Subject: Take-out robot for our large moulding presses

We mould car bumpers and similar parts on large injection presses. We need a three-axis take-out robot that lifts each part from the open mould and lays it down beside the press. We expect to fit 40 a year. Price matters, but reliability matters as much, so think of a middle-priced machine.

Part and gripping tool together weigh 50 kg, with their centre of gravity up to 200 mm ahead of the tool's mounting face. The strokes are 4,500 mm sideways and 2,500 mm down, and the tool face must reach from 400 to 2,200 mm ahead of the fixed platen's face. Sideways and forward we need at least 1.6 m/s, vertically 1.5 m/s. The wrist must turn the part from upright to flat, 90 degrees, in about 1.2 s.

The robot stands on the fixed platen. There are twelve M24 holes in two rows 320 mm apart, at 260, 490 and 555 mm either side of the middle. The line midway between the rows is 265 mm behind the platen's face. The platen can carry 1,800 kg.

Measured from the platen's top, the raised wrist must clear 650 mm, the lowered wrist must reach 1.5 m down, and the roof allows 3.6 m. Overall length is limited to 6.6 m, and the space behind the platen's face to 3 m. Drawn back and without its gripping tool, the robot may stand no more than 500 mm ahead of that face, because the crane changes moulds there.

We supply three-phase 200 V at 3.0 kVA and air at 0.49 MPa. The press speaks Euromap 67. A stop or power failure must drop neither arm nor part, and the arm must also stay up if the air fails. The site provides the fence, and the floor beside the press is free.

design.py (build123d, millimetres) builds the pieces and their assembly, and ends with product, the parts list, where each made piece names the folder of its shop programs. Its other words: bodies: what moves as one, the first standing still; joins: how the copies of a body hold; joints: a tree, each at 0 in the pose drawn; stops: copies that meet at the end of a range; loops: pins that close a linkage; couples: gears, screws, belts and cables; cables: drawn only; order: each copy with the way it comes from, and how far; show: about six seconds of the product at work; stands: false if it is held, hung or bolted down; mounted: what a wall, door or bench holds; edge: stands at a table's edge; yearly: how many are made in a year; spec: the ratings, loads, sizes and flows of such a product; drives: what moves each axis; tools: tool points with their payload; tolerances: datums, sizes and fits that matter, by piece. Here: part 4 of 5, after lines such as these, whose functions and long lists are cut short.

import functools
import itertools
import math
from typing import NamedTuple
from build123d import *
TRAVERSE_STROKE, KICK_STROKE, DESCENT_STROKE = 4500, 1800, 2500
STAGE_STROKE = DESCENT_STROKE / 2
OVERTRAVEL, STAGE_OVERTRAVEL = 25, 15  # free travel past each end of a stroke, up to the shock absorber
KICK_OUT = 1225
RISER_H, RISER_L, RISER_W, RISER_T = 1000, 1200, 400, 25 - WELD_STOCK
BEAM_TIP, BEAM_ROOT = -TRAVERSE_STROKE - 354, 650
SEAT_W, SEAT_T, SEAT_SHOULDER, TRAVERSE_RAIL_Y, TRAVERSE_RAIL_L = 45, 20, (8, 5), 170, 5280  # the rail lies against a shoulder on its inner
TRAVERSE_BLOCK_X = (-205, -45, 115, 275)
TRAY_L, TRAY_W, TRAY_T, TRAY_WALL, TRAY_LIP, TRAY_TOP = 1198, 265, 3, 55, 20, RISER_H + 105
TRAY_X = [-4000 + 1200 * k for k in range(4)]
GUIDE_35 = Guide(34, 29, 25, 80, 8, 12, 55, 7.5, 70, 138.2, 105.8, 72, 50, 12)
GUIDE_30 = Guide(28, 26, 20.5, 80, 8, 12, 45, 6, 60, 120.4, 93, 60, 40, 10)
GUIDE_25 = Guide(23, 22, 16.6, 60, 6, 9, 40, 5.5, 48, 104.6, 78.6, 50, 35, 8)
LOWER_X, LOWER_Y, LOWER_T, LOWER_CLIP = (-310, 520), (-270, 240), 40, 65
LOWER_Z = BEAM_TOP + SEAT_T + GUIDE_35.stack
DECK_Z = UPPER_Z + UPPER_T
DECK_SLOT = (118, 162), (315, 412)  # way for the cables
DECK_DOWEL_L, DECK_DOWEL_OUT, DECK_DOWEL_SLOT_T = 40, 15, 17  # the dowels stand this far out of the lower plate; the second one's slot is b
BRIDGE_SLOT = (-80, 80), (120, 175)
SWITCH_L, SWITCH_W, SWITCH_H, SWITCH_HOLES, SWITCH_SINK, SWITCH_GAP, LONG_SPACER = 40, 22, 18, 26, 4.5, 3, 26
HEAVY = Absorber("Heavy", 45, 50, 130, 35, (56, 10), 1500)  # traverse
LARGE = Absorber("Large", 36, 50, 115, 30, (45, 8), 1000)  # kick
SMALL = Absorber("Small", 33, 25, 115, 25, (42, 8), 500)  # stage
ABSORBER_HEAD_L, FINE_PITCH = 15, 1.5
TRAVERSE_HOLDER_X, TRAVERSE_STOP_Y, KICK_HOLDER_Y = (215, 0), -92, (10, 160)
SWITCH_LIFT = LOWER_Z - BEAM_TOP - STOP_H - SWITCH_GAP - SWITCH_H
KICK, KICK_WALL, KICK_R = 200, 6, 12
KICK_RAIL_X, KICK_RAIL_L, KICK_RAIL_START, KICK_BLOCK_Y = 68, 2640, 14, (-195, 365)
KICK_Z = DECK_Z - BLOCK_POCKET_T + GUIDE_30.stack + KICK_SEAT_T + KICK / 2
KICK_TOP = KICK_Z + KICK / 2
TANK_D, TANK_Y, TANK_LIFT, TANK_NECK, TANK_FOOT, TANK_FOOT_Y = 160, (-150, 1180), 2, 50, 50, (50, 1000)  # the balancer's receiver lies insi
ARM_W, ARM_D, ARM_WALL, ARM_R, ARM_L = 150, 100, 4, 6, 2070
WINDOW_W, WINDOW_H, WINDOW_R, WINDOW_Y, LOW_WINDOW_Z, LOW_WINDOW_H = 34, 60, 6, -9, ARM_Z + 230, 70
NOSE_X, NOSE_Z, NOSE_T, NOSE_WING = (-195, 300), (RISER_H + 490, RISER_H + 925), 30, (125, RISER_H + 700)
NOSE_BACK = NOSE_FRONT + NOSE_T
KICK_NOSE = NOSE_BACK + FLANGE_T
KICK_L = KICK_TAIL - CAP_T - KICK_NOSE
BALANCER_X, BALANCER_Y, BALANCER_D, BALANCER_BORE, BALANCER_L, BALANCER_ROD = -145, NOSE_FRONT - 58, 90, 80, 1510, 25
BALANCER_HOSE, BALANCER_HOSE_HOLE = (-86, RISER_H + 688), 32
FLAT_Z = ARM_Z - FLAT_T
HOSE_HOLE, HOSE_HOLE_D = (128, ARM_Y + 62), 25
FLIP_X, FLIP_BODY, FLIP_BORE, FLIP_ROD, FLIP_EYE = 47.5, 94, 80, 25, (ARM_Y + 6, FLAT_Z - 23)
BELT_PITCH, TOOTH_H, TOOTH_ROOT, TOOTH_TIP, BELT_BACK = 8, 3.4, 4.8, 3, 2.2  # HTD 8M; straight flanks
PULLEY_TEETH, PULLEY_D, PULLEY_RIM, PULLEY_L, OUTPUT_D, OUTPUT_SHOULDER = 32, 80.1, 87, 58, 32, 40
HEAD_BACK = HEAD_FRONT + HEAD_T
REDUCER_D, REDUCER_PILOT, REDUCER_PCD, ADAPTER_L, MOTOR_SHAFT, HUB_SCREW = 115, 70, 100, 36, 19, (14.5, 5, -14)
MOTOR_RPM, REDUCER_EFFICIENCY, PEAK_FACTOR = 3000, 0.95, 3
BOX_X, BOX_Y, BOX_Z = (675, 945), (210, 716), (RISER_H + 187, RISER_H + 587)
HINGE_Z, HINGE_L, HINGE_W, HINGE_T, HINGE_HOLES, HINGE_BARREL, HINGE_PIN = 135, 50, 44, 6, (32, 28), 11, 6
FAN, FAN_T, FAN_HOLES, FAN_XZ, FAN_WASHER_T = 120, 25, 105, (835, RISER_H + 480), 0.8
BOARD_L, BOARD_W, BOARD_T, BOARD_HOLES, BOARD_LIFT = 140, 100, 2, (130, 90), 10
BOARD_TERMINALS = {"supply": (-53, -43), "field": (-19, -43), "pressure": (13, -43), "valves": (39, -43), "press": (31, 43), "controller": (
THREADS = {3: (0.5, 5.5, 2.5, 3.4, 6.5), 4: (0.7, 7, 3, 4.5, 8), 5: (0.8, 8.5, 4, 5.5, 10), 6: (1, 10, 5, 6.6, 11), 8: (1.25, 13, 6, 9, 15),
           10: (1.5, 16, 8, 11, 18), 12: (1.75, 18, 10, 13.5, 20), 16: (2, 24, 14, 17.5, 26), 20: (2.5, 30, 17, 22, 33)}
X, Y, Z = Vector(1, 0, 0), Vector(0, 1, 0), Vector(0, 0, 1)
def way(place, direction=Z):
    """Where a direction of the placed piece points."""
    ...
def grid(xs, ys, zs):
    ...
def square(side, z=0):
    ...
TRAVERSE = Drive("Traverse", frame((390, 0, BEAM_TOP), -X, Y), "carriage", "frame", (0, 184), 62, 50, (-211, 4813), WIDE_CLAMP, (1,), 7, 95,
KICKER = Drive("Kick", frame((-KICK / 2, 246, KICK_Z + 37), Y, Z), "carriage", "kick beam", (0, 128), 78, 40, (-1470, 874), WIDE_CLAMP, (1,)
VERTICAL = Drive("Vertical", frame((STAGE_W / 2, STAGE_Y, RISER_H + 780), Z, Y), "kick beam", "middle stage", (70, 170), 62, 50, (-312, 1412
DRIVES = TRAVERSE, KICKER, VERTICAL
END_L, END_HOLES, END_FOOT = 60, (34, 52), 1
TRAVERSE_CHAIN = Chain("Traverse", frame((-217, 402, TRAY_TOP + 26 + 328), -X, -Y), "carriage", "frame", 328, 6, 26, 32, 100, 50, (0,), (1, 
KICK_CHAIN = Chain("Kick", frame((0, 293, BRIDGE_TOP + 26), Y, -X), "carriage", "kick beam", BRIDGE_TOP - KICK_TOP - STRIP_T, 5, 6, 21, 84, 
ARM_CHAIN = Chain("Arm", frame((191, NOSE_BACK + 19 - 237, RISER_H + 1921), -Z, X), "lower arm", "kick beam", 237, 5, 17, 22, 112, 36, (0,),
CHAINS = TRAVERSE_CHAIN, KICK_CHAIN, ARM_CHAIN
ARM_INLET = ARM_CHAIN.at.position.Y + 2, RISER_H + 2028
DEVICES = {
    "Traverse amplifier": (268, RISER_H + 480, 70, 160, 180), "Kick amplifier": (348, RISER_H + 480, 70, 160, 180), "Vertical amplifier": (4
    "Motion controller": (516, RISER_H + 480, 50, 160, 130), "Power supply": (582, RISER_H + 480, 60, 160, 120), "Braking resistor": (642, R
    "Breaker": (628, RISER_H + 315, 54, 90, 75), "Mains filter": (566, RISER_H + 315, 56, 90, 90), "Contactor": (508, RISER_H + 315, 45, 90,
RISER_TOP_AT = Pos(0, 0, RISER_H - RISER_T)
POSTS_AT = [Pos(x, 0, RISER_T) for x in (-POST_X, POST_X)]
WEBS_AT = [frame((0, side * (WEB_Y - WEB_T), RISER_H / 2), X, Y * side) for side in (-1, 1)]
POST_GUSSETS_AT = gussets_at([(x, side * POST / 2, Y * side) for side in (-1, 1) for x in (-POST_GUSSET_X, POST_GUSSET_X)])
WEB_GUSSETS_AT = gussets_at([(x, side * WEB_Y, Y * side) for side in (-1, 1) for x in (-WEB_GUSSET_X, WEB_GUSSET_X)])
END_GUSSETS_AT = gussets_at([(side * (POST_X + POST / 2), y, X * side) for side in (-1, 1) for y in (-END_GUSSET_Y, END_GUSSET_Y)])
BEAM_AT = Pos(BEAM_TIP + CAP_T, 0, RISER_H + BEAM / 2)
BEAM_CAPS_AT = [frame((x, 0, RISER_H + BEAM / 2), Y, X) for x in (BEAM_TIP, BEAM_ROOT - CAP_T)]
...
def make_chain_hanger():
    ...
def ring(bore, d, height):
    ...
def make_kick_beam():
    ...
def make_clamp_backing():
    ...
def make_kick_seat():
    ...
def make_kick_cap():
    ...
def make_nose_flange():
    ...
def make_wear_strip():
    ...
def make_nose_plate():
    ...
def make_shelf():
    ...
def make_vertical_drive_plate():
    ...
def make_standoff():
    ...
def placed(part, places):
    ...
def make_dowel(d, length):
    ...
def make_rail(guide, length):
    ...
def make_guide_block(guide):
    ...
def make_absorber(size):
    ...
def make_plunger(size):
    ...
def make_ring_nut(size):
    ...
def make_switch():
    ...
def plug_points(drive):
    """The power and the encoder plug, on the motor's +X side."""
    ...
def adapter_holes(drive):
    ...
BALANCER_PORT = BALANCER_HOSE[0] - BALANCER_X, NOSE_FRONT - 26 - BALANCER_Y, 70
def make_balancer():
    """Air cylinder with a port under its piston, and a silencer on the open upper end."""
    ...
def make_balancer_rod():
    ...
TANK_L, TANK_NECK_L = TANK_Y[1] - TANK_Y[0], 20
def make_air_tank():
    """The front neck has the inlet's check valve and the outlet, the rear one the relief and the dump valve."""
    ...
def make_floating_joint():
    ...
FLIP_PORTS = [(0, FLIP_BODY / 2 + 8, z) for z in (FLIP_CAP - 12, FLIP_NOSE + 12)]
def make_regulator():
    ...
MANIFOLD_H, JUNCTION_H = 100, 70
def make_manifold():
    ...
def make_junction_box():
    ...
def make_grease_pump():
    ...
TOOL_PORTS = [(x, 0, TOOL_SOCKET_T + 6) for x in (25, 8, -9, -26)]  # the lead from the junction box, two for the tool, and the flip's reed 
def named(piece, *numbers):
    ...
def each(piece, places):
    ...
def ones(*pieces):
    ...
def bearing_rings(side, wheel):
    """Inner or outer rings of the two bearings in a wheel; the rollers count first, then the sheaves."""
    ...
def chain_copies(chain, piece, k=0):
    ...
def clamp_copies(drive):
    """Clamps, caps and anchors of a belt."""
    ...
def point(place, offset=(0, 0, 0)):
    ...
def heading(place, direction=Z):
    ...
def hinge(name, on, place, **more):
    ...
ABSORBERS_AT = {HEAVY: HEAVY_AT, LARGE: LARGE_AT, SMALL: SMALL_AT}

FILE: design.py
ABSORBERS = [(size, k + 1, ("kick beam", "middle stage")[k] if size is SMALL else "carriage", place) for size, places in ABSORBERS_AT.items() for k, place in enumerate(places)]


def absorber_copies(size, k):
    return [f"{size.name} {part}-{k}" for part in ("absorber", "plunger", "absorber nut")]


def absorbers_on(body):
    return [name for size, k, on, _ in ABSORBERS if on == body for name in absorber_copies(size, k)[::2]]


def plunger_joint(size, k, on, place):
    """The absorber's own spring keeps its plunger out."""
    name = f"{size.name.lower()} plunger {k}"
    return {"name": name, "type": "slide", "on": on, "moves": name, "at": point(place), "axis": heading(place, -Z), "range": [0, size.stroke], "holds_by": absorber_copies(size, k)[:2]}


def drive_joints(drive):
    axis = drive.name.lower()
    return [hinge(f"{axis} rotor", drive.carrier, drive.motor_at), hinge(f"{axis} pulley", drive.carrier, drive.pulley_at),
            *[hinge(f"{axis} roller {n + 1}", drive.carrier, place) for n, place in enumerate(drive.rollers_at)]]


def drive_couples(drive, slide):
    k, axis = DRIVES.index(drive), drive.name.lower()
    return [*[{"follows": f"{axis} roller {n + 1}", "drive": slide, "between": [f"Roller-{2 * k + n + 1}", f"{drive.name} belt-1"], "friction": True} for n in (0, 1)],
            {"follows": f"{axis} pulley", "drive": f"{axis} roller 1", "between": [f"{drive.name} pulley-1", f"Roller-{2 * k + 1}"], "belt": f"{drive.name} belt bight-1", "crossed": True},
            {"follows": f"{axis} rotor", "drive": f"{axis} pulley", "ratio": drive.ratio, "between": ones(f"{drive.name} reducer input", f"{drive.name} reducer output"), "unit": True}]


def chain_joints(chain):
    """Each link hangs on the next one toward the tip. Where the last one lies over the plate that carries the tip, it can't bend back."""
    pins, angles, most = chain.pins(), chain.angles(), 180 / chain.bends + 1
    limits = [(-3.5, most)] * chain.links + [(-0.4 if chain.screws_from[1] > 0 else -3.5, most)]
    return [hinge(chain.body(k - 1), chain.body(k), pins[k] * Rot(180, 0, 0), range=[limit - angles[k] for limit in limits[k]], limp=True) for k in range(chain.links, 0, -1)]


def chain_loop(chain):
    return {"between": [chain.body(0), chain.root], "at": point(chain.at), "axis": heading(chain.at)}


def put(copies, toward, travel=150):
    """A step of the assembly; toward is the way that the copies come from."""
    return {"put": [copies] if isinstance(copies, str) else copies, "from": [round(v, 5) + 0.0 for v in toward], "travel": travel}


def put_along(names, places, direction=Z, travel=150):
    """Copies that come in along a direction of their own, one step for each way."""
    ways = {}
    for name, place in zip(names, places):
        ways.setdefault(tuple(heading(place, direction)), []).append(name)
    return [put(copies, toward, travel) for toward, copies in ways.items()]


def driven(*sets):
    return [step for s in sets for step in put_along(s.names, s.places, Z, s.length + 15)]


def group(name, toward, travel, first, *steps):
    """Builds a group aside on its first copy, and puts it in."""
    return [{"group": name, "steps": [{"put": [first] if isinstance(first, str) else first}, *steps]}, put(f"@{name}", toward, travel)]


def bearing_steps(wheel, place, sleeve):
    first, second = [put([bearing_rings("inner", wheel)[n], bearing_rings("outer", wheel)[n]], way(place, Z * side), 30) for n, side in enumerate((-1, 1))]
    return [first, put(sleeve, way(place), 60), second]


def absorber_steps(size, k, nut_side=1):
    """An absorber is screwed in from its plunger's end, and locked."""
    *unit, nut = absorber_copies(size, k)
    out = way(ABSORBERS_AT[size][k - 1])
    return [put(unit, out, size.length + 10), put(nut, out * nut_side, size.length + size.stroke + 20)]


def holder_steps(piece, size, places, fasteners, first):
    """Two holders with their absorbers; the dowel holes are reamed with the holders screwed down."""
    out = way(places[0])
    return [*[step for k in (1, 2) for step in group(f"{piece.lower()} {k}", out, 100, f"{piece}-{k}", *absorber_steps(size, k))], *driven(fasteners),
            put(named("Stop dowel", *range(2 * first + 9, 2 * first + 13)), out, 100)]


def drive_steps(drive):
    """Reducer, pulley and rollers on a drive plate."""
    k, back, fasteners = DRIVES.index(drive), way(drive.at), DRIVE_SCREWS[DRIVES.index(drive)]
    steps = [put(ones(*[f"{drive.name} reducer{part}" for part in ("", " input", " output")]), back), *driven(fasteners.reducer), put(f"Key-{k + 1}", way(drive.at, X), 20),
             put(f"{drive.name} pulley-1", -back), put(f"Washer-{len(ROLLERS_AT) + k + 1}", -back, 20), *driven(fasteners.pulley)]
    for wheel in (2 * k, 2 * k + 1):
        steps += group(f"roller {wheel + 1}", -back, 120, f"Roller-{wheel + 1}", *bearing_steps(wheel, drive.at, f"Roller sleeve-{wheel + 1}"), put(f"Roller axle-{wheel + 1}", back), put(f"Circlip-{wheel + 1}", -back, 20))
    return [*steps, put(named("Washer", 2 * k + 1, 2 * k + 2), back, 20), *driven(fasteners.axles)]


def motor_steps(drive):
    fasteners = DRIVE_SCREWS[DRIVES.index(drive)]
    return [put(ones(f"{drive.name} motor", f"{drive.name} rotor"), way(drive.at)), *driven(fasteners.motor), *put_along(fasteners.hub.names, fasteners.hub.places, Z, 100)]


def belt_steps(drive):
    (clamps, caps, anchors), out, fasteners = clamp_copies(drive), way(drive.at, Y), DRIVE_SCREWS[DRIVES.index(drive)]
    return [put(clamps, out, 40), put(anchors, out, 40), *driven(fasteners.anchors, fasteners.jacks), {"put": [f"{drive.name} belt-1"], "in_place": "threaded"}, put(caps, out, 40), *driven(fasteners.clamps)]


def bight_step(drive):
    return {"put": [f"{drive.name} belt bight-1"], "in_place": "threaded"}


def chain_steps(chain):
    """The end brackets are screwed down, and the links are snapped in between them."""
    steps = []
    for piece, fasteners in zip(("root", "tip"), CHAIN_SCREWS[CHAINS.index(chain)]):
        steps += [*[put(name, way(fasteners.places[0]), 80) for name in chain_copies(chain, piece)], *driven(fasteners)]
    return steps + [{"put": chain_copies(chain, "link", k), "in_place": "opened"} for k in range(chain.links)]


def block_steps(piece, first, count, toward, travel):
    """Guide blocks slide on from a rail's end, the farthest first."""
    rows = range(count) if toward > 0 else range(count)[::-1]
    return [put(named(piece, k + 1, k + count + 1), first * toward, travel) for k in rows]


def sheave_steps(k):
    place, wheel = SHEAVES_AT[k], len(ROLLERS_AT) + k
    return group(f"sheave {k + 1}", way(place, X), 200, f"Sheave-{k + 1}", *bearing_steps(wheel, place, f"Sheave sleeve-{k + 1}"), put(f"Sheave axle-{k + 1}", -X), put(f"Sheave circlip-{k + 1}", X, 60),
                 *[put(f"Sheave cheek-{2 * k + n + 1}", X * side, 60) for n, side in enumerate((-1, 1))])


RISER_STEPS = [
    {"put": ["Riser base-1"]}, put(each("Riser post", POSTS_AT), Z), put(each("Riser web", WEBS_AT), Z, RISER_H), put("Riser top-1", Z),
    *[step for piece, places in (("Post gusset", POST_GUSSETS_AT), ("Web gusset", WEB_GUSSETS_AT), ("End gusset", END_GUSSETS_AT)) for step in put_along(each(piece, places), places, X)]]

INSIDE_BEAM = {name: place.position.X for piece, places in (("Diaphragm", DIAPHRAGMS_AT), ("Tapping pad", TAPPING_PADS_AT), ("Stop backing", STOP_BACKINGS_AT[:2])) for name, place in zip(each(piece, places), places)}
BEAM_STEPS = [
    *group("traverse beam", Z, 100, "Traverse beam-1", put(each("Beam pad", PADS_AT), X, 1300),
           *[put(name, X, BEAM_ROOT - x + 100) if x > 0 else put(name, -X, x - BEAM_TIP + 100) for name, x in sorted(INSIDE_BEAM.items(), key=lambda item: abs(item[1]))],
           put("Beam cap-1", -X), put("Beam cap-2", X), *[put(name, Z) for name in each("Traverse seat", SEATS_AT)], put("Zone cam-1", Z)),
    put(each("Riser dowel", RISER_DOWELS_AT), -Z, 300), put(each("Beam washer", BEAM_WASHERS_AT), -Z, 300), put(BEAM_BOLTS.names, -Z, 300), *driven(SKID_SCREWS),
    put(each("Traverse rail", TRAVERSE_RAILS_AT), Z), *driven(TRAVERSE_RAIL_SCREWS), *block_steps("Traverse block", X, len(TRAVERSE_BLOCK_X), 1, 1000),
    *belt_steps(TRAVERSE), put(named("Stop block", 1, 2), Z), *driven(TRAVERSE_STOP_SCREWS), put(named("Stop dowel", 1, 2, 3, 4), Z, 80),
    put(each("Chain tray", TRAYS_AT), Y), *driven(TRAY_SCREWS), put("Air regulator-1", Y), *driven(REGULATOR_SCREWS)]

CARRIAGE_STEPS = [
    *group("lower plate", Z, 300, "Lower plate-1", put([*each("Switch spacer", SWITCH_SPACERS_AT), *named("Long spacer", 1, 2)], -Z), put([*named("Switch", 1, 2), "Safety switch-1"], -Z),
           *driven(TRAVERSE_SWITCH_SCREWS, ZONE_SWITCH_SCREWS), *holder_steps("Traverse holder", HEAVY, TRAVERSE_HOLDERS_AT, TRAVERSE_HOLDER_SCREWS, 0),
           *group("traverse drive", Z, 200, "Traverse drive plate-1", *drive_steps(TRAVERSE), *motor_steps(TRAVERSE)), *driven(TRAVERSE_HEAD_SCREWS)),
    *driven(TRAVERSE_BLOCK_SCREWS), bight_step(TRAVERSE), put("Traverse cover-1", Z, 250), *driven(*TRAVERSE_COVER_SCREWS), put(each("Deck dowel", DECK_DOWELS_AT), Z, 50),
    *group("deck", Z, 150, "Upper plate-1", put(each("Kick block", KICK_BLOCKS_AT), Z), put(each("Kick drive post", KICK_POSTS_AT), Z), put(named("Switch", 3, 4), Z),
           *driven(KICK_BLOCK_SCREWS, KICK_POST_SCREWS, KICK_SWITCH_SCREWS), *holder_steps("Kick holder", LARGE, KICK_HOLDERS_AT, KICK_HOLDER_SCREWS, 2), put("Chain hanger-1", -Z), *driven(HANGER_SCREWS),
           put("Traverse chain root-1", -Z), *driven(TRAVERSE_CHAIN_SCREWS[0])),
    *driven(DECK_SCREWS), put(ones("Valve manifold", "Junction box"), Z), *driven(MANIFOLD_SCREWS, JUNCTION_SCREWS), *chain_steps(TRAVERSE_CHAIN)[2:], *driven(TRAY_NUTS)]

BACKINGS = each("Clamp backing", CLAMP_BACKINGS_AT) + named("Stop backing", 3, 4)
KICK_STEPS = [
    *group("kick beam", -Y, KICK_L, "Kick beam-1", *[put([name for name, place in zip(BACKINGS, CLAMP_BACKINGS_AT + STOP_BACKINGS_AT[2:]) if place.position.Y * end > 0], Y * end, 550) for end in (-1, 1)],
           put("Kick cap-1", Y), put("Nose flange-1", -Y), put(each("Kick seat", KICK_SEATS_AT), -Z),
           put(each("Kick rail", KICK_RAILS_AT), -Z), put("Wear strip-1", Z), put("Air tank-1", -Y, KICK_L + 50), *driven(KICK_RAIL_SCREWS, STRIP_SCREWS, TANK_SCREWS)),
    put(named("Stop block", 3, 4), -Z), *driven(KICK_STOP_SCREWS), put(named("Stop dowel", 5, 6, 7, 8), -Z, 80), *belt_steps(KICKER),
    *group("kick drive", Z, 200, "Kick drive plate-1", *drive_steps(KICKER)), *driven(KICK_HEAD_SCREWS), *motor_steps(KICKER), bight_step(KICKER),
    *group("housing", Z, 600, "Housing-1", put("Housing lid-1", Z)), *driven(HOUSING_SCREWS),
    put("Bridge-1", Z), *driven(BRIDGE_TOP_SCREWS), {"put": LID_NUTS.names, "path": [[0, 0, -15], [40, 0, 0], [0, -450, 0]]}, *driven(BRIDGE_FOOT_SCREWS),
    put("Grease pump-1", X), *driven(PUMP_SCREWS, PUMP_NUTS), *chain_steps(KICK_CHAIN), *driven(BRIDGE_NUTS)]


def cheek_steps(k, piece):
    side = X * (2 * k - 1)
    return group(piece.lower(), side, 80, f"{piece}-1", put([f"Bearing 6005 {part} ring-{k + 1}" for part in ("inner", "outer")], side, 30))


def anvil_steps(k):
    out = way(ANVILS_AT[k], X)
    return group(f"flip stop {k + 1}", way(ANVILS_AT[k]), 60, f"Flip stop-{k + 1}", put(f"Lock nut-{k + 1}", out, 20), put(ANVIL_STOPS.names[k], out, 35))


WRIST_STEPS = group(
    "wrist", -Z, 100, "Pivot shaft-1", *cheek_steps(0, "Left cheek"), *cheek_steps(1, "Right cheek"), put("Tool plate-1", -Y), put("Crank lug-1", Y), put("Tool sole-1", -Z),
    *put_along(each("Thread insert", INSERTS_AT), INSERTS_AT, Z, 20),
    *driven(TOOL_SCREWS, LUG_SCREWS, SOLE_SCREWS), *[put([f"Flip {part}-{k}" for part in ("clevis", "barrel", "rod")], Y, 150) for k in (1, 2)], put("Crank pin-1", X, 200), *driven(CRANK_SET_SCREW),
    *[put(f"{piece}-{k + 1}", X * side, 60) for piece in ("Pivot ring", "Side plate") for k, side in enumerate((-1, 1))], *driven(PIVOT_SET_SCREWS),
    *[step for k in range(len(ANVILS_AT)) for step in anvil_steps(k)], *driven(ANVIL_SCREWS), put("Flat plate-1", Z), *driven(SIDE_SCREWS, CLEVIS_SCREWS),
    put(ones("Arm foot", "Air coupler"), Z), *driven(FOOT_SCREWS, COUPLER_SCREWS), put("Foot shim-1", Y, 20))

ARM_STEPS = [
    *group("telescope", -Y, 150, "Middle stage-1", put(each("Stage rear rail", REAR_RAILS_AT), Y), put(each("Stage front rail", FRONT_RAILS_AT), -Y), *driven(REAR_RAIL_SCREWS, FRONT_RAIL_SCREWS),
           *sheave_steps(0), *sheave_steps(1), *driven(LOCK_SCREWS[0], TOP_LEFT_SCREWS, TOP_RIGHT_SCREWS), *belt_steps(VERTICAL),
           put("Stage dog-1", -X), *driven(DOG_SCREWS), put(named("Small dowel", 1, 2), -X, 50), put(each("Arm stop", CATCHES_AT), -Y), *driven(CATCH_SCREWS),
           *block_steps("Nose block", Z, 2, -1, 700), *block_steps("Arm block", Z, 2, 1, 600),
           put("Belt grip-1", Y, 40), put("Belt grip-2", -Y, 40), {"put": ["Doubling belt-1"], "in_place": "threaded"}, put("Nose pad-1", Y, 40), put("Arm pad-1", -Y, 40),
           *driven(NOSE_PAD_SCREWS, ARM_PAD_SCREWS), put("Nose plate-1", Y), *driven(NOSE_BLOCK_SCREWS, NOSE_GRIP_SCREWS),
           *group("shelf", -X, 200, "Shelf-1", *absorber_steps(SMALL, 1, -1), put(["Safety switch-2", "Switch-5"], -Y), put(named("Long spacer", 3, 4), Z), put("Switch-6", Z),
                  *driven(SHELF_SWITCH_SCREWS, BOTTOM_SWITCH_SCREWS)),
           *driven(SHELF_SCREWS), put("Shelf dowel-1", Y, 60), put(ones("Balancer", "Balancer rod"), Z, 400), *driven(BALANCER_SCREWS), put("Floating joint-1", -Z, 50),
           *group("foot plate", -Z, 200, "Foot plate-1", *absorber_steps(SMALL, 2)), *driven(FOOT_PLATE_SCREWS, TENSION_SCREWS, LOCK_SCREWS[1], JOINT_SCREW),
           put(each("Standoff", STANDOFFS_AT), -Y), *group("vertical drive", -Y, 400, "Vertical drive plate-1", *drive_steps(VERTICAL)), *driven(STANDOFF_SCREWS), *motor_steps(VERTICAL), bight_step(VERTICAL),
           put("Vertical cover-1", -Y), *driven(*VERTICAL_COVER_SCREWS), put("Carrier plate-1", -Y), *driven(ARM_BLOCK_SCREWS, ARM_GRIP_SCREWS), put(named("Small dowel", 3, 4), -Y, 30),
           put("Lower arm-1", -Y), *driven(CARRIER_SCREWS)),
    put(each("Nose dowel", NOSE_DOWELS_AT), Y, 50), *driven(FLANGE_SCREWS), *WRIST_STEPS, *driven(*FOOT_SIDE_SCREWS), put(ones("Chain arm", "Tool socket"), X), put("Arm flag-1", -Y, 80),
    *driven(CHAIN_ARM_SCREWS, TOOL_SOCKET_SCREWS, FLAG_SCREWS), *chain_steps(ARM_CHAIN)]


def earth_steps(*points):
    return [step for k in points for step in (*[put(f"Earth {piece}-{k + 1}", way(EARTHS_AT[k]), 20) for piece in ("washer", "lug")], *driven(EARTH_SCREWS[k]))]


BOX_STEPS = [
    put("Box bracket-1", Y), *driven(BRACKET_SCREWS), *earth_steps(4),
    *group("control box", Y, 100, "Box shell-1", put("Box front-1", -Y), put("Box rear-1", Y), put("Fan-1", -Y, 60), put("Entry frame-1", -X), put(each("Socket", SOCKETS_AT), -Z),
           put(each("Fan washer", FAN_WASHERS_AT), -Y, 20), *driven(FAN_SCREWS, ENTRY_SCREWS, ENTRY_NUTS, SOCKET_SCREWS, SOCKET_NUTS, PANEL_SCREWS),
           put(each("Panel spacer", PANEL_SPACERS_AT), X, 40), *earth_steps(3, 5)),
    *driven(BOX_SCREWS),
    *group("panel", X, 300, "Panel-1", put([copy for name, places in DEVICES_AT.items() for copy in each(name, places)], X), *driven(DEVICE_SCREWS),
           *earth_steps(0, 1, 2), put(each("Board post", BOARD_POSTS_AT), X, 30), put("IO board-1", X), *driven(BOARD_SCREWS)),
    *driven(PANEL_NUTS), *group("door", X, 100, "Door shell-1", put("Door front-1", -Y), put("Door rear-1", Y), put("Door strap-1", Y), *driven(STRAP_SCREWS), *earth_steps(6)),
    *[put([f"Hinge {leaf} leaf-{k}" for leaf in ("box", "door")], -Y) for k in (1, 2)], *driven(*HINGE_SCREWS, DOOR_LOCK)]

# The axes run free from absorber to absorber; the controller keeps them within their strokes
TRAVERSE_RANGE = [-OVERTRAVEL, TRAVERSE_STROKE + OVERTRAVEL]
KICK_RANGE = [-KICK_OUT - OVERTRAVEL, KICK_STROKE - KICK_OUT + OVERTRAVEL]
STAGE_RANGE = [-STAGE_OVERTRAVEL, STAGE_STROKE + STAGE_OVERTRAVEL]

CYCLE = [(0, 0, 0, 0), (0, 0, 10, 0), (0, -1, 10, 0), (0, 1, 10, 0), (0, 1, 0, 0), (15, -4, 0, 0), (15, -4, 9, 90), (15, -4, 2, 0), (15, -4, 0, 0), (0, 0, 0, 0)]  # the arm moves only while the other two axes stand
PERIOD_SECONDS = 0.1


def keyframe(periods, flip):
    travels = [2 * chain.pitch * count for chain, count in zip(CHAINS, periods)]
    links = {chain.body(k - 1): angle - rest for chain, travel in zip(CHAINS, travels) for k, (angle, rest) in enumerate(zip(chain.angles(travel), chain.angles())) if k not in (0, 3, chain.links)}
    move = {"traverse": travels[0], "kick": travels[1], "descent": travels[2], "flip": flip, **links}
    return {"move": {joint: round(value, 3) + 0.0 for joint, value in move.items()}, "seconds": PERIOD_SECONDS, "steady": True}


def cycle_frames():
    for start, end in itertools.pairwise(CYCLE):
        count = max(abs(b - a) for a, b in zip(start[:3], end[:3]))
        for k in range(1, count + 1):
            yield keyframe([a + max(-k, min(k, b - a)) for a, b in zip(start[:3], end[:3])], start[3] + (end[3] - start[3]) * k / count)


STEEL, SHEET_STEEL, ZINC_SHEET, STAINLESS, SHAFT_STEEL = "mild steel S235", "steel DC01", "galvanised steel DX51D", "stainless steel 304", "steel C45"
STRONG_STEEL, AXLE_STEEL = "structural steel S355", "alloy steel 42CrMo4"
ALUMINIUM, PROFILE_ALLOY, WHITE = "aluminium 6061-T6", "aluminium 6063-T6", "white paint"


def made(material, finish, *pieces, **more):
    return {piece: {"folder": piece.lower().replace(" ", "_"), "material": material, "finish": finish, **more} for piece in pieces}


def bought(name, material, finish, grams, **more):
    return {"bought": name, "material": material, "finish": finish, "grams": grams, **more}


def threads(d, points, length, male=False):
    """Threads of a bought part that run along z from each point."""
    return [{"male": male, "d": d, "pitch": THREADS[d][0], "from": [x, y, z], "to": [x, y, z + length]} for x, y, z in points]


def guide_pieces(rail, carriage, guide, size, length, rating, rail_kg_m, block_grams):
    name = f"profile rail and carriage {size}, {length} long, {rating} kN"
    finish = "blackened steel" if size == 35 else "ground steel"
    return {rail: bought(f"{name}: rail", "bearing steel", "ground steel", round(rail_kg_m * length)),
            carriage: bought(f"{name}: carriage", "bearing steel", finish, block_grams, threads=threads(guide.screw, block_holes(guide), -guide.thread_depth))}


def servo(joint, drive, gain=1, **more):
    """What a motor gives at its slide; gain is the slide's travel for a millimetre of belt."""
    speed = MOTOR_RPM / 60 / drive.ratio * PULLEY_TEETH * BELT_PITCH * gain
    rated = int(1000 * drive.watts * REDUCER_EFFICIENCY / speed)
    return {"joint": joint, "by": ones(f"{drive.name} motor", f"{drive.name} rotor"), "rated": rated, "peak": PEAK_FACTOR * rated, "speed": int(speed // 100 * 100), **more}


def drive_pieces(drive, stator_grams, rotor_grams, reducer_grams, motor_has, cord="steel cord"):
    motor = f"AC servo motor 200 V {drive.watts / 1000:g} kW, {MOTOR_RPM} rpm, multi-turn absolute encoder, {motor_has}"
    reducer = f"planetary reducer size 115, {drive.ratio}:1, 8 arcmin, sealed, shaft {OUTPUT_D} in taper roller bearings for 9 kN radial"
    belt, length = f"timing belt HTD 8M, {drive.belt_w} wide, {cord}, open", abs(drive.clamps[1] - drive.clamps[0])
    hub = {"male": False, "d": 5, "pitch": 0.8, "from": [HUB_SCREW[0], -0.75, drive.reducer_l + HUB_SCREW[2]], "to": [HUB_SCREW[0], -13, drive.reducer_l + HUB_SCREW[2]]}
    return {f"{drive.name} motor": bought(motor, "aluminium", "black paint", stator_grams),
            f"{drive.name} rotor": bought(motor, "steel", "steel", rotor_grams),
            f"{drive.name} reducer": bought(reducer, "steel", "blackened steel", round(0.75 * reducer_grams), threads=threads(8, square(REDUCER_PCD / math.sqrt(2)), 18) + threads(8, adapter_holes(drive), -18)),
            f"{drive.name} reducer input": bought(reducer, "steel", "steel", round(0.055 * reducer_grams), threads=[hub]),
            f"{drive.name} reducer output": bought(reducer, "steel", "steel", round(0.195 * reducer_grams), threads=threads(12, [(0, 0, 1 - HEAD_BACK - PULLEY_L / 2)], 28)),
            f"{drive.name} pulley": bought(f"timing pulley HTD 8M, {PULLEY_TEETH} teeth, for {drive.belt_w} wide, flanged, bore {OUTPUT_D} with keyway", "steel", "blackened steel", 1650),
            f"{drive.name} belt": bought(belt, "rubber", "black rubber", round(0.0068 * drive.belt_w * length)),
            f"{drive.name} belt bight": bought(belt, "rubber", "black rubber", round(0.0068 * drive.belt_w * 450))}


def fine_thread(size, start, end, male=False):
    return [{"male": male, "d": size.thread, "pitch": FINE_PITCH, "from": list(start), "to": list(end)}]


def absorber_pieces(size, grams, plunger_grams, nut_grams):
    name, front = f"hydraulic emergency shock absorber M{size.thread}x{FINE_PITCH}, stroke {size.stroke}, {size.joules} J, self-returning", -ABSORBER_HEAD_L - size.stroke
    return {f"{size.name} absorber": bought(name, "steel", "blackened steel", grams, threads=fine_thread(size, (0, 0, front), (0, 0, front - size.length), True)),
            f"{size.name} plunger": bought(name, "steel", "chrome", plunger_grams),
            f"{size.name} absorber nut": bought(f"slotted lock nut M{size.thread}x{FINE_PITCH}", "steel", "blackened steel", nut_grams, threads=fine_thread(size, (0, 0, 0), (0, 0, size.nut[1])))}

def chain_pieces(chain, grams):
    name = f"cable chain {chain.width} x {chain.height}, radius {chain.span / 2:.0f}, snap-open"
    return {f"{chain.name} chain {part}": bought(f"{name}: {text}", "PA6-GF30", "black plastic", grams) for part, text in (("link", "link"), ("root", "end bracket with pins"), ("tip", "end bracket with bores"))}


AMPLIFIER = "with safe torque off, dynamic brake and DC link terminals"
DEVICE_NAMES = {
    "Traverse amplifier": (f"servo amplifier 200 V 1.5 kW, 28 A peak, {AMPLIFIER}", 1900), "Kick amplifier": (f"servo amplifier 200 V 1 kW, 18 A peak, {AMPLIFIER}", 1700),
    "Vertical amplifier": (f"servo amplifier 200 V 2 kW, 34 A peak, {AMPLIFIER}, chopper and brake output", 2300), "Motion controller": ("motion controller, 4 axes, 24 V 15 W, with pendant port", 900),
    "Power supply": ("power supply 200 V to 24 V 10 A", 1100), "Braking resistor": ("braking resistor 15 ohm 500 W with thermostat", 1200), "Breaker": ("circuit breaker 3 poles 15 A", 450),
    "Mains filter": ("mains filter 3 phases 250 V 16 A", 800), "Contactor": ("contactor 3 poles 18 A, coil 24 V, mirror contact", 380),
    "Safety relay": ("configurable safety relay category 3, 24 V, two-channel inputs, off-delayed outputs and force-guided contacts", 350)}
HINGE_NAME = f"screw-on hinge {HINGE_L} x {HINGE_W}, die-cast, 180 degrees"
BALANCER_NAME = f"air cylinder {BALANCER_BORE} x 1350, low friction, with silencer"
FLIP_NAME = f"air cylinder {FLIP_BORE} x 75, cushioned, with clevis bracket, rod end, pilot check valve and two reed switches"
WELDS = [
    *[(post, plate) for post in each("Riser post", POSTS_AT) + each("Riser web", WEBS_AT) for plate in ones("Riser base", "Riser top")],
    *itertools.product(each("Riser web", WEBS_AT), each("Riser post", POSTS_AT)),
    *[(name, "Riser base-1" if k < 4 else "Riser top-1") for piece in ("Post gusset", "Web gusset", "End gusset") for k, name in enumerate(each(piece, POST_GUSSETS_AT))],
    *[(name, f"Riser post-{k % 2 + 1}") for k, name in enumerate(each("Post gusset", POST_GUSSETS_AT))],
    *[(name, f"Riser {wall}-{k // 2 % 2 + 1}") for piece, wall in (("Web gusset", "web"), ("End gusset", "post")) for k, name in enumerate(each(piece, WEB_GUSSETS_AT))],
    *[(name, "Traverse beam-1") for name in [*each("Beam pad", PADS_AT), *INSIDE_BEAM, *each("Beam cap", BEAM_CAPS_AT), *each("Traverse seat", SEATS_AT), "Zone cam-1"]],
    *[(name, "Kick beam-1") for name in ones("Kick cap", "Nose flange") + each("Kick seat", KICK_SEATS_AT) + BACKINGS],
    ("Housing lid-1", "Housing-1"), ("Box front-1", "Box shell-1"), ("Box rear-1", "Box shell-1"), ("Door front-1", "Door shell-1"), ("Door rear-1", "Door shell-1")]
WHEELS = each("Roller", ROLLERS_AT) + each("Sheave", SHEAVES_AT)
STOPS = named("Stop block", 1, 2, 3, 4) + named("Traverse holder", 1, 2) + named("Kick holder", 1, 2)
PRESS_FITS = [
    *[(name, wheel) for k, wheel in enumerate(WHEELS) for name in bearing_rings("outer", k)],
    ("Bearing 6005 outer ring-1", "Left cheek-1"), ("Bearing 6005 outer ring-2", "Right cheek-1"), *[(name, "Pivot shaft-1") for name in named("Bearing 6005 inner ring", 1, 2)],
    ("Sheave cheek-1", "Sheave axle-1"), ("Sheave cheek-3", "Sheave axle-2"),
    *[(name, "Riser top-1") for name in each("Riser dowel", RISER_DOWELS_AT)], *[(name, "Lower plate-1") for name in each("Deck dowel", DECK_DOWELS_AT)],
    *[(name, "Nose plate-1") for name in [*each("Nose dowel", NOSE_DOWELS_AT), "Shelf dowel-1"]], *[(name, STOPS[k // 2]) for k, name in enumerate(each("Stop dowel", STOP_DOWELS_AT))],
    *zip(named("Small dowel", 1, 2, 3, 4), ones("Stage dog", "Stage dog", "Carrier plate", "Carrier plate"))]
CLAMPED = [
    *[ones(f"{drive.name} rotor", f"{drive.name} reducer input") for drive in DRIVES]]


# Cables and hoses


def run(body, d, *corners):
    """A stretch of cable on one body; its corners are rounded to more than three diameters."""
    corners = [Vector(corner) for corner in corners]
    legs = [(b - a).normalized() for a, b in itertools.pairwise(corners)]
    points = [(corners[0], legs[0])]
    for corner, before, after in zip(corners[1:], legs, legs[1:]):
        reach = 3.3 * d * math.tan(math.radians(before.get_angle(after)) / 2)
        points += [(corner - before * reach, before), (corner + after * reach, after)]
    return [[body, [round(v, 2) for v in at], [round(v, 4) + 0.0 for v in along]] for at, along in [*points, (corners[-1], legs[-1])]]


def mouths(chain, lane):
    """Where a lane leaves the root and the tip bracket, in which the cable is tied down."""
    return (chain.at * Pos(-END_L, 0, lane)).position, (chain.pins()[-1] * Pos(END_L, 0, lane)).position


def dragged(chain, lane, sense):
    """Through the middle of each link, from root to tip (1) or back (-1)."""
    return [[chain.body(k), point(place, (chain.pitch / 2, 0, lane)), heading(place, X * sense)] for k, place in enumerate(chain.pins()[:-1])][::sense]


def cable(d, *stretches, finish="black rubber"):
    return {"d": d, "finish": finish, "through": [at for stretch in stretches for at in stretch]}


def plugs(drive):
    return [(drive.motor_at * Pos(at)).position for at in plug_points(drive)]


def terminal(device, row, across=0, copy=0, tier=0):
    """A terminal in the upper (1) or lower (-1) row of a unit in the control box."""
    return (DEVICES_AT[device][copy] * Pos(across, row * (DEVICES[device][3] / 2 - 15) + 6 * tier, DEVICES[device][4])).position


def board_terminal(name, across=0):
    return (BOARD_AT * Pos(across, 0) * Pos(*BOARD_TERMINALS[name], BOARD_T)).position


def patch(d, start, end, x, finish="black rubber"):
    """A lead from one terminal to another, which bows out to x."""
    return cable(d, run("frame", d, start, (x, start.Y, start.Z), (x, end.Y, end.Z), end), finish=finish)


def socket_lead(d, k, end, x, across=0):
    start = (SOCKETS_AT[k] * Pos(0, across, -16)).position
    return cable(d, run("frame", d, start, start + Z * 30, (x, end.Y, end.Z - 55), (x, end.Y, end.Z), end))


HOSE, WIRING_X, RISER_X, SLOT_SHIFT = "dark grey plastic", 912, 152, -37
SLOT_Y, CROSSING_Z = sum(BRIDGE_SLOT[1]) / 2, KICK_TOP + 68  # the kick chain's tip passes under this height
JUNCTION_TOP, MANIFOLD_TOP = JUNCTION_AT.position + Z * JUNCTION_H, MANIFOLD_AT.position + Z * MANIFOLD_H
REGULATOR_OUT = (REGULATOR_AT * Pos(30, 0, 34)).position


def from_box(lane, start):
    """From a terminal to the outside of the entry frame."""
    entry = (ENTRY_AT * Pos(ENTRY_SPREAD * lane, 0, 0)).position
    x = WIRING_X + 1.2 * (lane + 34)
    return [start, (x, start.Y, start.Z), (x, entry.Y, entry.Z), entry - X * 80]


def trunk(name, start, riser_x, *onward):
    """Along the tray, through the traverse chain and up through the deck; onward are the corners on the carriage."""
    d, lane = TRUNK[name]
    root, tip = mouths(TRAVERSE_CHAIN, lane)
    floor, end = TRAY_TOP + d / 2 + 0.5, TRAY_X[-1] + TRAY_L / 2
    source = [start, (end, start.Y, start.Z), (end - 200, tip.Y, floor)] if name == "air" else [*from_box(lane, start), (end + 40, tip.Y, floor)]
    riser = Vector(riser_x, root.Y + SLOT_SHIFT, root.Z)
    onward = [(riser.X, riser.Y, corner) if isinstance(corner, (int, float)) else corner for corner in onward]
    return [*run("frame", d, *source, (tip.X + 200, tip.Y, floor), tip + X * 40, tip), *dragged(TRAVERSE_CHAIN, lane, -1),
            *run("carriage", d, root, root + X * 40, riser - X * 100, riser, *onward)]


def over_bridge(x):
    """The last corners before a kick chain."""
    root = mouths(KICK_CHAIN, -x)[0]
    return (x, SLOT_Y, root.Z), root


def along_kick(d, x, *onward):
    """Through a kick chain, down into the beam and along its floor."""
    tip, floor = mouths(KICK_CHAIN, -x)[1], KICK_Z - KICK / 2 + KICK_WALL + d / 2 + 2
    return [*dragged(KICK_CHAIN, -x, 1), *run("kick beam", d, tip, (x, KICK_INLET_Y, tip.Z), (x, KICK_INLET_Y, floor), (x, KICK_OUTLET_Y + 300, floor), *onward)]


def to_wrist(d, x, k):
    """From a kick chain to the arm's low window. The k-th lane of the arm chain is the k-th from below in the upper window, and the k-th from above in the low one."""
    lane, rise = 12 * (2.5 - k), 8 * (k - 2.5)
    (root, tip), y, inside = mouths(ARM_CHAIN, -lane), KICK_OUTLET_Y - 2 - 8 * k, 40 - 9 * k
    z = KICK_Z + (12 if x < 0 else 2)
    return [*along_kick(d, x, (x, KICK_OUTLET_Y + 100, z), (x, y, z), (tip.X, y, z), (tip.X, tip.Y + 55, tip.Z + 28), tip + Z * 28, tip), *dragged(ARM_CHAIN, -lane, -1),
            *run("lower arm", d, root, (root.X, root.Y, ARM_INLET[1] + rise), (inside, root.Y, ARM_INLET[1] + rise), (inside, root.Y, LOW_WINDOW_Z - rise), (ARM_W / 2 + 8, root.Y, LOW_WINDOW_Z - rise))]


def below_window(d, k, *onward):
    z = LOW_WINDOW_Z - 8 * (k - 2.5)
    return run("lower arm", d, (ARM_W / 2 + 12, ARM_CHAIN.at.position.Y, z), (onward[0].X, ARM_CHAIN.at.position.Y, z), *onward)


def from_valve(d, k, x):
    port, high = MANIFOLD_TOP + Vector(30, 22 * (k - 2.5), 0), CROSSING_Z + 66
    return run("carriage", d, port, (port.X, port.Y, high), (x, port.Y, high), (x, SLOT_Y, high), *over_bridge(x))


def tool_hose(k):
    x, port = -18 - 8 * k, (COUPLER_AT * Pos(13 * (1 - k), 0, 32)).position
    return cable(6, from_valve(6, k, x), to_wrist(6, x, k), below_window(6, k, port + Z * 60, port), finish=HOSE)


def flip_hoses(n):
    """One hose to a port of the right cylinder, and a jumper from there to the left one."""
    k, x, hole = 3 + n, -43 - 9 * n, Vector(HOSE_HOLE[0] + 6 - 12 * n, HOSE_HOLE[1] + 4, FLAT_Z)
    ports = [place * Pos(FLIP_PORTS[1 - n]) for place in FLIPS_AT]
    behind = ports[1].position + way(ports[1], Y) * 55
    return [cable(8, from_valve(8, k, x), to_wrist(8, x, k), below_window(8, k, hole + Z * 90, hole - Z * 20, behind + X * 60, behind, behind - way(ports[1], Y) * 35),
                  [["flip barrel 2", point(ports[1]), heading(ports[1], -Y)]], finish=HOSE),
            cable(8, [[f"flip barrel {2 - j}", point(ports[1 - j], (7 * (2 * j - 1), -4, 0)), [-1, 0, 0]] for j in (0, 1)], finish=HOSE)]


def servo_cables():
    (t_power, t_code), (k_power, k_code), (v_power, v_code) = map(plugs, DRIVES)
    high, out = t_power.Z + 60, KICK_OUTLET_Y + 30
    cables = [cable(10, trunk("traverse power", terminal("Traverse amplifier", -1, 16), 140, high, (t_power.X, t_power.Y, high), t_power)),
              cable(7, trunk("traverse encoder", terminal("Traverse amplifier", -1, -16), 140, high - 20, (t_code.X, t_code.Y, high - 20), t_code)),
              cable(10, trunk("kick power", terminal("Kick amplifier", -1, 16), 128, DECK_Z + 110, (128, k_power.Y, KICK_TOP + 30), (128, k_power.Y, k_power.Z), k_power)),
              cable(7, trunk("kick encoder", terminal("Kick amplifier", -1, -16), 128, DECK_Z + 80, (128, k_code.Y - 14, KICK_TOP + 10), (128, k_code.Y - 14, k_code.Z), (0, k_code.Y, k_code.Z), k_code))]
    for name, d, x, z, plug, across, low in (("vertical power", 11, 56, CROSSING_Z + 84, v_power, 16, KICK_Z - 8), ("vertical encoder", 7, 42, CROSSING_Z + 62, v_code, -16, KICK_Z - 24)):
        cables.append(cable(d, trunk(name, terminal("Vertical amplifier", -1, across), RISER_X, z, (RISER_X, SLOT_Y, z), (x, SLOT_Y, z), *over_bridge(x)),
                            along_kick(d, x, (x, out + 90, low), (x, out, low), (KICK / 2 + 25, out, low), (plug.X, plug.Y, low), plug)))
    return cables


def to_junction(x, y, z, port):
    """Over the kick beam and down to a port of the junction box."""
    end = JUNCTION_TOP + Vector(port)
    return (x, y, z), (end.X, end.Y, z), end


def from_junction(d, port, x, z):
    start = JUNCTION_TOP + Vector(port)
    return run("carriage", d, start, (start.X, start.Y, z), (x, SLOT_Y, z), *over_bridge(x))


def wrist_leads():
    """One lead to the socket on the arm, and one from there to the flip's two reed switches."""
    hole, reed = Vector(HOSE_HOLE[0], HOSE_HOLE[1] - 6, FLAT_Z), FLIPS_AT[1] * Pos(20, FLIP_BODY / 2, -92)
    behind, (feed, *_, out) = reed.position + way(reed, Y) * 40, [(TOOL_SOCKET_AT * Pos(port)).position for port in TOOL_PORTS]
    return [cable(6, from_junction(6, (-14, 22), 28, CROSSING_Z + 48), to_wrist(6, 28, 5), below_window(6, 5, feed + X * 21, feed)),
            cable(4, run("lower arm", 4, out, out + X * 18, hole + Z * 50, (hole.X, hole.Y, behind.Z + 50), behind + X * 45, behind, behind - way(reed, Y) * 25), [["flip barrel 2", point(reed), heading(reed, -Y)]])]


def shelf_lead(k, switch):
    """Out of the kick beam's side, across under the flange, and round the shelf."""
    x, y, low, under = 14.5 + 4 * k, KICK_OUTLET_Y + 12 + 5 * k, KICK_Z - 34, DECK_Z + 11 + 4.5 * k
    end, beside, behind, left = switch.position + way(switch) * SWITCH_H / 2 - X * SWITCH_L / 2, KICK / 2 + 16 + 4 * k, NOSE_BACK + 7, NOSE_X[0] - 6 - 4.5 * k
    return cable(4, from_junction(4, (-14, 12 - 7 * k), x, CROSSING_Z + 42 - 5 * k),
                 along_kick(4, x, (x, y + 100, low), (x, y, low), (beside, y, low), (beside, KICK_NOSE + 20, low), (beside, KICK_NOSE + 20, under), (beside, behind, under),
                            (left, behind, under), (left, end.Y, end.Z), end))


def sensor_cables():
    cables = [cable(11, trunk("signals", board_terminal("field"), RISER_X, CROSSING_Z + 26, *to_junction(RISER_X, 110, CROSSING_Z + 26, (-14, -22)))),
              *wrist_leads(), *map(shelf_lead, range(3), (RAISED_SWITCH_AT, TOP_SWITCH_AT, BOTTOM_SWITCH_AT))]
    # The front kick switch's lead runs back along the deck before it rises, clear of the cables that leave the side of the retracted beam
    for k, (place, back) in enumerate(zip(KICK_SWITCHES_AT, (KICK_HOLDER_Y[:1], ()))):
        start = (place * Pos(0, -SWITCH_W / 2, SWITCH_H / 2)).position
        deck = grid(115, (start.Y, *back), start.Z)
        cables.append(cable(4, run("carriage", 4, start, *deck, *to_junction(*deck[-1][:2], CROSSING_Z, (18, -26 + 38 * k)))))
    # Under the lower plate the leads cross the rear rail between two blocks
    z, zone = LOWER_Z - SWITCH_LIFT - SWITCH_H / 2, (ZONE_SWITCH_AT * Pos(SWITCH_L / 2, 0, SWITCH_H / 2)).position
    starts = [[(x, TRAVERSE_STOP_Y + SWITCH_W / 2, z), (x, -42, z), (gap, -42, z)] for x, gap in zip([place.position.X for place in TRAVERSE_SWITCHES_AT], (191, 35))]
    for k, start in enumerate([*starts, [zone, (199, zone.Y, zone.Z), (199, zone.Y + 32, z)]]):
        y, low = DECK_SLOT[1][0] + 5 + 6 * k, DECK_Z + 40 + 10 * k
        cables.append(cable(4, run("carriage", 4, *start, (start[-1][0], y, z), (138, y, z), (138, y, low), (138, 120 + 6 * k, low), *to_junction(138, 120 + 6 * k, CROSSING_Z, (4, -10 + 8 * k)))))
    valves, box = MANIFOLD_AT.position + Vector(20, 66, 30), JUNCTION_AT.position + Vector(10, -35, 30)
    pressure = (REGULATOR_AT * Pos(-30, 0, 56)).position
    return [*cables, cable(6, run("carriage", 6, box, valves)),
            cable(5, run("frame", 5, *from_box(TRUNK["air"][1], board_terminal("pressure")), pressure + X * 80, pressure))]


def air_and_grease():
    inlet, port = MANIFOLD_TOP + Vector(-30, 33, 0), (BALANCER_AT * Pos(BALANCER_PORT)).position
    outlet, make_up = TANK_AT.position - Y * TANK_NECK_L, TANK_AT.position - Vector(TANK_NECK / 2, TANK_NECK_L / 2, 0)
    tip = mouths(KICK_CHAIN, 62)[1]
    pump, high = (PUMP_AT * Pos(0, -110, 40)).position, CROSSING_Z + 12
    kick_block, traverse_block = Vector(KICK_RAIL_X + GUIDE_30.block_w / 2, KICK_BLOCK_Y[1] - 42, DECK_Z + 22), Vector(300, TRAVERSE_RAIL_Y + GUIDE_35.block_w / 2, LOWER_Z - 22)
    return [cable(12, trunk("air", REGULATOR_OUT, RISER_X, high, (RISER_X, inlet.Y, high), (inlet.X, inlet.Y, high), inlet), finish=HOSE),
            cable(8, from_valve(8, 5, -62), dragged(KICK_CHAIN, 62, 1), run("kick beam", 8, tip, (tip.X, KICK_INLET_Y, tip.Z), (tip.X, KICK_INLET_Y, make_up.Z), (tip.X, make_up.Y, make_up.Z), make_up), finish=HOSE),
            cable(16, run("kick beam", 16, outlet, outlet - Y * 160, (-72, -600, outlet.Z), (-72, KICK_OUTLET_Y, BALANCER_HOSE[1] + 4), (port.X, port.Y, BALANCER_HOSE[1] + 4), port), finish=HOSE),
            *map(tool_hose, range(3)), *flip_hoses(0), *flip_hoses(1),
            # The pump feeds every block of the traverse and the kick; one line of each is drawn
            cable(4, run("carriage", 4, pump + Y * 12, pump + Vector(0, 12, -50), (pump.X, kick_block.Y, kick_block.Z), kick_block), finish=HOSE),
            cable(4, run("carriage", 4, pump - Y * 12, pump + Vector(0, -12, -60), (300, LOWER_Y[1] + 15, DECK_Z + 30), (300, LOWER_Y[1] + 15, traverse_block.Z), traverse_block), finish=HOSE)]


AMPLIFIERS = [f"{drive.name} amplifier" for drive in DRIVES]


def box_wiring():
    fan = (FAN_AT * Pos(FAN / 2, 0, FAN_T / 2)).position
    supply = terminal("Power supply", 1, 16)
    return [socket_lead(8, 0, terminal("Breaker", -1), 835), socket_lead(8, 2, board_terminal("press"), 830, 8),
            socket_lead(5, 1, terminal("Motion controller", -1, 0), 872, -8),  # the pendant's supply and data
            patch(8, terminal("Breaker", 1), terminal("Mains filter", 1), 815), patch(8, terminal("Mains filter", -1), terminal("Contactor", -1), 815),
            patch(8, terminal("Contactor", 1), terminal("Contactor", 1, -6, 1), 810), patch(8, terminal("Contactor", -1, 0, 1), terminal("Vertical amplifier", 1, 28), 912),
            *[patch(8, terminal(a, 1, -10), terminal(b, 1, 10), 912) for b, a in itertools.pairwise(AMPLIFIERS)],
            *[patch(6, terminal(a, -1, 7, tier=1), terminal(b, -1, 7, tier=-1), 905) for b, a in itertools.pairwise(AMPLIFIERS)],  # common DC link
            *[patch(4, terminal(amplifier, 1, -24, tier=k - 1), terminal("Motion controller", 1, 8 - 8 * k, tier=k - 1), 942 - 6 * k, "grey rubber") for k, amplifier in enumerate(AMPLIFIERS)],
            *[patch(3, terminal("Power supply", 1, -8 * k, tier=k - 1), terminal(amplifier, 1, 20, tier=k - 1), 962 - 5 * k) for k, amplifier in enumerate(AMPLIFIERS)],  # control supply
            patch(5, terminal("Mains filter", 1, 16), terminal("Power supply", -1, 16), 835), patch(6, terminal("Vertical amplifier", -1, 32), terminal("Braking resistor", -1), 904),
            patch(4, terminal("Power supply", -1, -16), terminal("Motion controller", -1, 12), 842), patch(4, terminal("Power supply", -1, -6), terminal("Safety relay", 1, 15), 850),
            patch(4, terminal("Power supply", -1, 4), board_terminal("supply", -3), 860), patch(6, terminal("Motion controller", -1, -10), board_terminal("controller"), 895, "grey rubber"),
            cable(3, run("frame", 3, supply, (fan.X + 20, supply.Y, supply.Z), (fan.X + 20, fan.Y, fan.Z), fan))]


def valve_lead():
    """The ten cores of the valves run on from where the signal cable's sheath ends, under the pressure switch's lead."""
    branch, end = board_terminal("field") + X * 12 - Z * 7, board_terminal("valves")
    low, out = end.Z - 36, end.X + 40
    return cable(5, run("frame", 5, branch, (branch.X, branch.Y, low), (out, end.Y, low), (out, end.Y, end.Z), end))


def safety_wiring():
    branch = board_terminal("field", 7) + X * 12
    return [socket_lead(6, 1, terminal("Safety relay", -1, 15), 850, 8), socket_lead(6, 2, terminal("Safety relay", -1, 7), 842, -8), socket_lead(5, 3, terminal("Safety relay", -1, -1), 834),
            patch(4, branch, terminal("Safety relay", -1, -8, tier=-1), 822),  # the cores of the two safety switches run on from where the signal cable's sheath ends
            *[patch(3, terminal("Safety relay", 1, 9, tier=1 - 2 * k), terminal("Contactor", 1, 14, k), 825 + 5 * k) for k in (0, 1)],
            *[patch(4, terminal("Safety relay", 1, 6 * k - 15), terminal(amplifier, -1, -4), 900) for k, amplifier in enumerate(AMPLIFIERS)],  # safe torque off, two channels
            patch(4, terminal("Safety relay", 1, 3), terminal("Vertical amplifier", -1, 4), 906),  # the brake's 24 V
            patch(2.5, terminal("Safety relay", -1, -15), board_terminal("supply", 3.5), 816),  # the flip valve's 24 V, a single core
            patch(4, terminal("Safety relay", -1, -8, tier=1), terminal("Motion controller", -1, -18), 885, "grey rubber")]  # stop request and reset


def earth_wires():
    """From the mains filter to the panel, from there to the box and the beam, and in a slack loop past the hinges to the door."""
    main, to_box, to_beam, box, beam, jamb, door = [(place * Pos(EARTH_LUG_L, 0, EARTH_BARREL / 2)).position for place in EARTH_LUGS_AT]
    source, entry, rear = terminal("Mains filter", -1, 18), (ENTRY_AT * Pos(ENTRY_SPREAD * EARTH_LANE, 0, 0)).position, BOX_INSIDE[1] - 14
    floor, loop = BOX_Z[0] + 12, (jamb + door) / 2 + Y * 50
    wires = [[run("frame", 4, source, (800, source.Y, source.Z), (800, rear, main.Z), (main.X, rear, main.Z), main)],
             [run("frame", 4, to_box, (to_box.X, box.Y, box.Z), box)],
             [run("frame", 4, to_beam, (to_beam.X, rear, to_beam.Z), (740, rear, to_beam.Z), (740, rear, floor), (740, entry.Y, floor), entry + X * 30, entry - X * 40,
                  (entry.X - 40, entry.Y, beam.Z), (entry.X - 40, beam.Y, beam.Z), beam)],
             [run("frame", 4, jamb, jamb + X * 20, jamb + Vector(20, 50, 0), loop - X * 20), run("door", 4, loop + X * 20, door + Vector(-20, 50, 0), door - X * 20, door)]]
    return [cable(4, *stretches, finish="green rubber") for stretches in wires]


# Supply rails
#   200 V three-phase, 8.7 A from the site's 3.0 kVA, the draw still to be tested: mains inlet, 15 A breaker, filter, two contactors in series, then the three amplifiers.
#   DC link, 380 V at most: common to the amplifiers. What any axis gives back goes to the others, or through the vertical amplifier's chopper into the 15 ohm resistor (9.6 kW peak).
#   Earth: lugs of their own on the panel, box, door and beam, and a core in each motor cable for what moves.
#   24 V, 10 A: power supply behind the filter. It feeds the controller with the pendant, the amplifiers' controls, the safety relay, the IO board (1 A fuse) and the fan.
#   Safe 24 V, from the safety relay: both contactor coils, two channels of safe torque off to each amplifier, the brake (1 A), and the flip valve by way of the IO board.
#   Air, 0.49 MPa: filter regulator on the beam, 12 mm hose through the traverse chain, valve manifold on the carriage.
#   Balancer, 0.35 MPa: regulator in the manifold, 8 mm make-up hose, check valve, 24 l receiver, 16 mm hose. The cylinder breathes 5.7 l in and out of the receiver, so
#     the pressure rises to 0.46 MPa at full descent and lifts the stage with 1.6 to 2.1 kN of the 2.2 kN that arm and payload weigh there. The dump valve vents it for service.
# Drivers and inputs
#   Traverse motor, 9 A and 28 A peak: traverse amplifier, power and encoder cable through the traverse chain.
#   Kick motor, 6 A and 18 A peak: kick amplifier, likewise.
#   Vertical motor, 11 A and 34 A peak: vertical amplifier, through the traverse and kick chains; two cores of its power cable release the brake, through the amplifier's brake contact.
#   Flip, gripper and vacuum valves: outputs of the IO board, by the signal cable and the junction box. Their hoses run through the kick and arm chains.
#     Without current the flip's 5/3 valve shuts and its pilot check valves hold it; the gripper and vacuum valves are bistable, and keep the part.
#   Six overtravel switches, two flip switches, two part sensors on the tool socket and the vacuum switch: inputs of the IO board, by the junction box. The pressure switch has its own lead.
#   Arm raised and carriage clear of the press: safety switches, two channels each, by the signal cable to the safety relay. With either one on, its force-guided contacts give "mould area free".
#   Pendant, second socket: supply and data from the controller; stop button, enabling switch and mode key in two channels to the safety relay. Guard gate: fourth socket, likewise.
#   A stop brakes the axes under power for 1.5 s at most; then the safety relay takes the torque off, drops both contactors and lets the brake close. Without power the dynamic brakes act.
#   The cell's fence, which belongs to the site, guards the arm and the open runs of the belts.
#   Press, third socket, by an adapter cable that comes with each robot and isn't drawn, with the signals of Euromap 67: emergency stop both ways, the press's guards and "mould area free" in two channels at the safety relay;
#     mould open and closed, ejector back and forward and automatic are inputs of the IO board, whose four relays enable closing and both ejector strokes, and report the robot on.
CABLES = [*servo_cables(), *sensor_cables(), *air_and_grease(), *box_wiring(), *safety_wiring(), *earth_wires(), valve_lead()]


if __name__ == "__main__":
    assembly = Compound(children=[
        Pos(0, 0, 0) * make_riser_base(),  # Riser base-1
        RISER_TOP_AT * make_riser_top(),  # Riser top-1
        *placed(make_riser_post(), POSTS_AT),  # Riser post
        *placed(make_riser_web(), WEBS_AT),  # Riser web
        *placed(make_post_gusset(), POST_GUSSETS_AT),  # Post gusset
        *placed(make_web_gusset(), WEB_GUSSETS_AT),  # Web gusset
        *placed(make_end_gusset(), END_GUSSETS_AT),  # End gusset
        BEAM_AT * make_traverse_beam(),  # Traverse beam-1
        *placed(make_beam_pad(), PADS_AT),  # Beam pad
        *placed(make_diaphragm(), DIAPHRAGMS_AT),  # Diaphragm
        *placed(make_tapping_pad(), TAPPING_PADS_AT),  # Tapping pad
        ZONE_CAM_AT * make_zone_cam(),  # Zone cam-1
        *placed(make_beam_cap(), BEAM_CAPS_AT),  # Beam cap
        *placed(make_traverse_seat(), SEATS_AT),  # Traverse seat
        *placed(make_dowel(16, 40), RISER_DOWELS_AT),  # Riser dowel
        *placed(ring(*BEAM_WASHER), BEAM_WASHERS_AT),  # Beam washer
        *placed(make_rail(GUIDE_35, TRAVERSE_RAIL_L), TRAVERSE_RAILS_AT),  # Traverse rail

        *placed(make_guide_block(GUIDE_35), TRAVERSE_BLOCKS_AT),  # Traverse block
        *placed(make_chain_tray(), TRAYS_AT),  # Chain tray
        REGULATOR_AT * make_regulator(),  # Air regulator-1
        *placed(make_stop_block(), TRAVERSE_STOPS_AT + KICK_STOPS_AT),  # Stop block
        *placed(make_traverse_holder(), TRAVERSE_HOLDERS_AT),  # Traverse holder
        *placed(make_kick_holder(), KICK_HOLDERS_AT),  # Kick holder
        *placed(make_dowel(10, 30), STOP_DOWELS_AT),  # Stop dowel
        *placed(make_absorber(HEAVY), HEAVY_AT),  # Heavy absorber
        *placed(make_plunger(HEAVY), HEAVY_AT),  # Heavy plunger
        *placed(make_ring_nut(HEAVY), HEAVY_NUTS_AT),  # Heavy absorber nut
        *placed(make_absorber(LARGE), LARGE_AT),  # Large absorber
        *placed(make_plunger(LARGE), LARGE_AT),  # Large plunger
        *placed(make_ring_nut(LARGE), LARGE_NUTS_AT),  # Large absorber nut
        *placed(make_absorber(SMALL), SMALL_AT),  # Small absorber
        *placed(make_plunger(SMALL), SMALL_AT),  # Small plunger
        *placed(make_ring_nut(SMALL), SMALL_NUTS_AT),  # Small absorber nut
        *placed(make_switch(), [*TRAVERSE_SWITCHES_AT, *KICK_SWITCHES_AT, TOP_SWITCH_AT, BOTTOM_SWITCH_AT]),  # Switch
        *placed(make_switch(), [ZONE_SWITCH_AT, RAISED_SWITCH_AT]),  # Safety switch
        *placed(ring(4.3, 8, LONG_SPACER), LONG_SPACERS_AT),  # Long spacer
        *placed(ring(4.3, 8, SWITCH_LIFT), SWITCH_SPACERS_AT),  # Switch spacer
        LOWER_AT * make_lower_plate(),  # Lower plate-1
        UPPER_AT * make_upper_plate(),  # Upper plate-1
        *placed(make_dowel(10, DECK_DOWEL_L), DECK_DOWELS_AT),  # Deck dowel
        HEADS_AT[0] * make_traverse_drive_plate(),  # Traverse drive plate-1
        TRAVERSE_COVER_AT * make_traverse_cover(),  # Traverse cover-1
        HEADS_AT[1] * make_kick_drive_plate(),  # Kick drive plate-1
        *placed(make_kick_drive_post(), KICK_POSTS_AT),  # Kick drive post
        HOUSING_AT * make_housing(),  # Housing-1
        LID_AT * make_housing_lid(),  # Housing lid-1
        BRIDGE_AT * make_bridge(),  # Bridge-1
        HANGER_AT * make_chain_hanger(),  # Chain hanger-1
        MANIFOLD_AT * make_manifold(),  # Valve manifold-1
        JUNCTION_AT * make_junction_box(),  # Junction box-1
        PUMP_AT * make_grease_pump(),  # Grease pump-1
        KICK_AT * make_kick_beam(),  # Kick beam-1
        *placed(make_clamp_backing(), CLAMP_BACKINGS_AT),  # Clamp backing
        *placed(make_stop_backing(), STOP_BACKINGS_AT),  # Stop backing
        KICK_CAP_AT * make_kick_cap(),  # Kick cap-1
        FLANGE_AT * make_nose_flange(),  # Nose flange-1
        *placed(make_kick_seat(), KICK_SEATS_AT),  # Kick seat
        *placed(make_rail(GUIDE_30, KICK_RAIL_L), KICK_RAILS_AT),  # Kick rail
        *placed(make_guide_block(GUIDE_30), KICK_BLOCKS_AT),  # Kick block
        STRIP_AT * make_wear_strip(),  # Wear strip-1
        TANK_AT * make_air_tank(),  # Air tank-1
        NOSE_AT * make_nose_plate(),  # Nose plate-1
        *placed(make_dowel(10, 30), NOSE_DOWELS_AT),  # Nose dowel
        *placed(make_guide_block(GUIDE_25), NOSE_BLOCKS_AT),  # Nose block
        SHELF_AT * make_shelf(),  # Shelf-1
        SHELF_DOWEL_AT * make_dowel(10, 30),  # Shelf dowel-1
        BALANCER_AT * make_balancer(),  # Balancer-1
        BALANCER_AT * make_balancer_rod(),  # Balancer rod-1
        JOINT_AT * make_floating_joint(),  # Floating joint-1
        HEADS_AT[2] * make_vertical_drive_plate(),  # Vertical drive plate-1
        *placed(make_standoff(), STANDOFFS_AT),  # Standoff
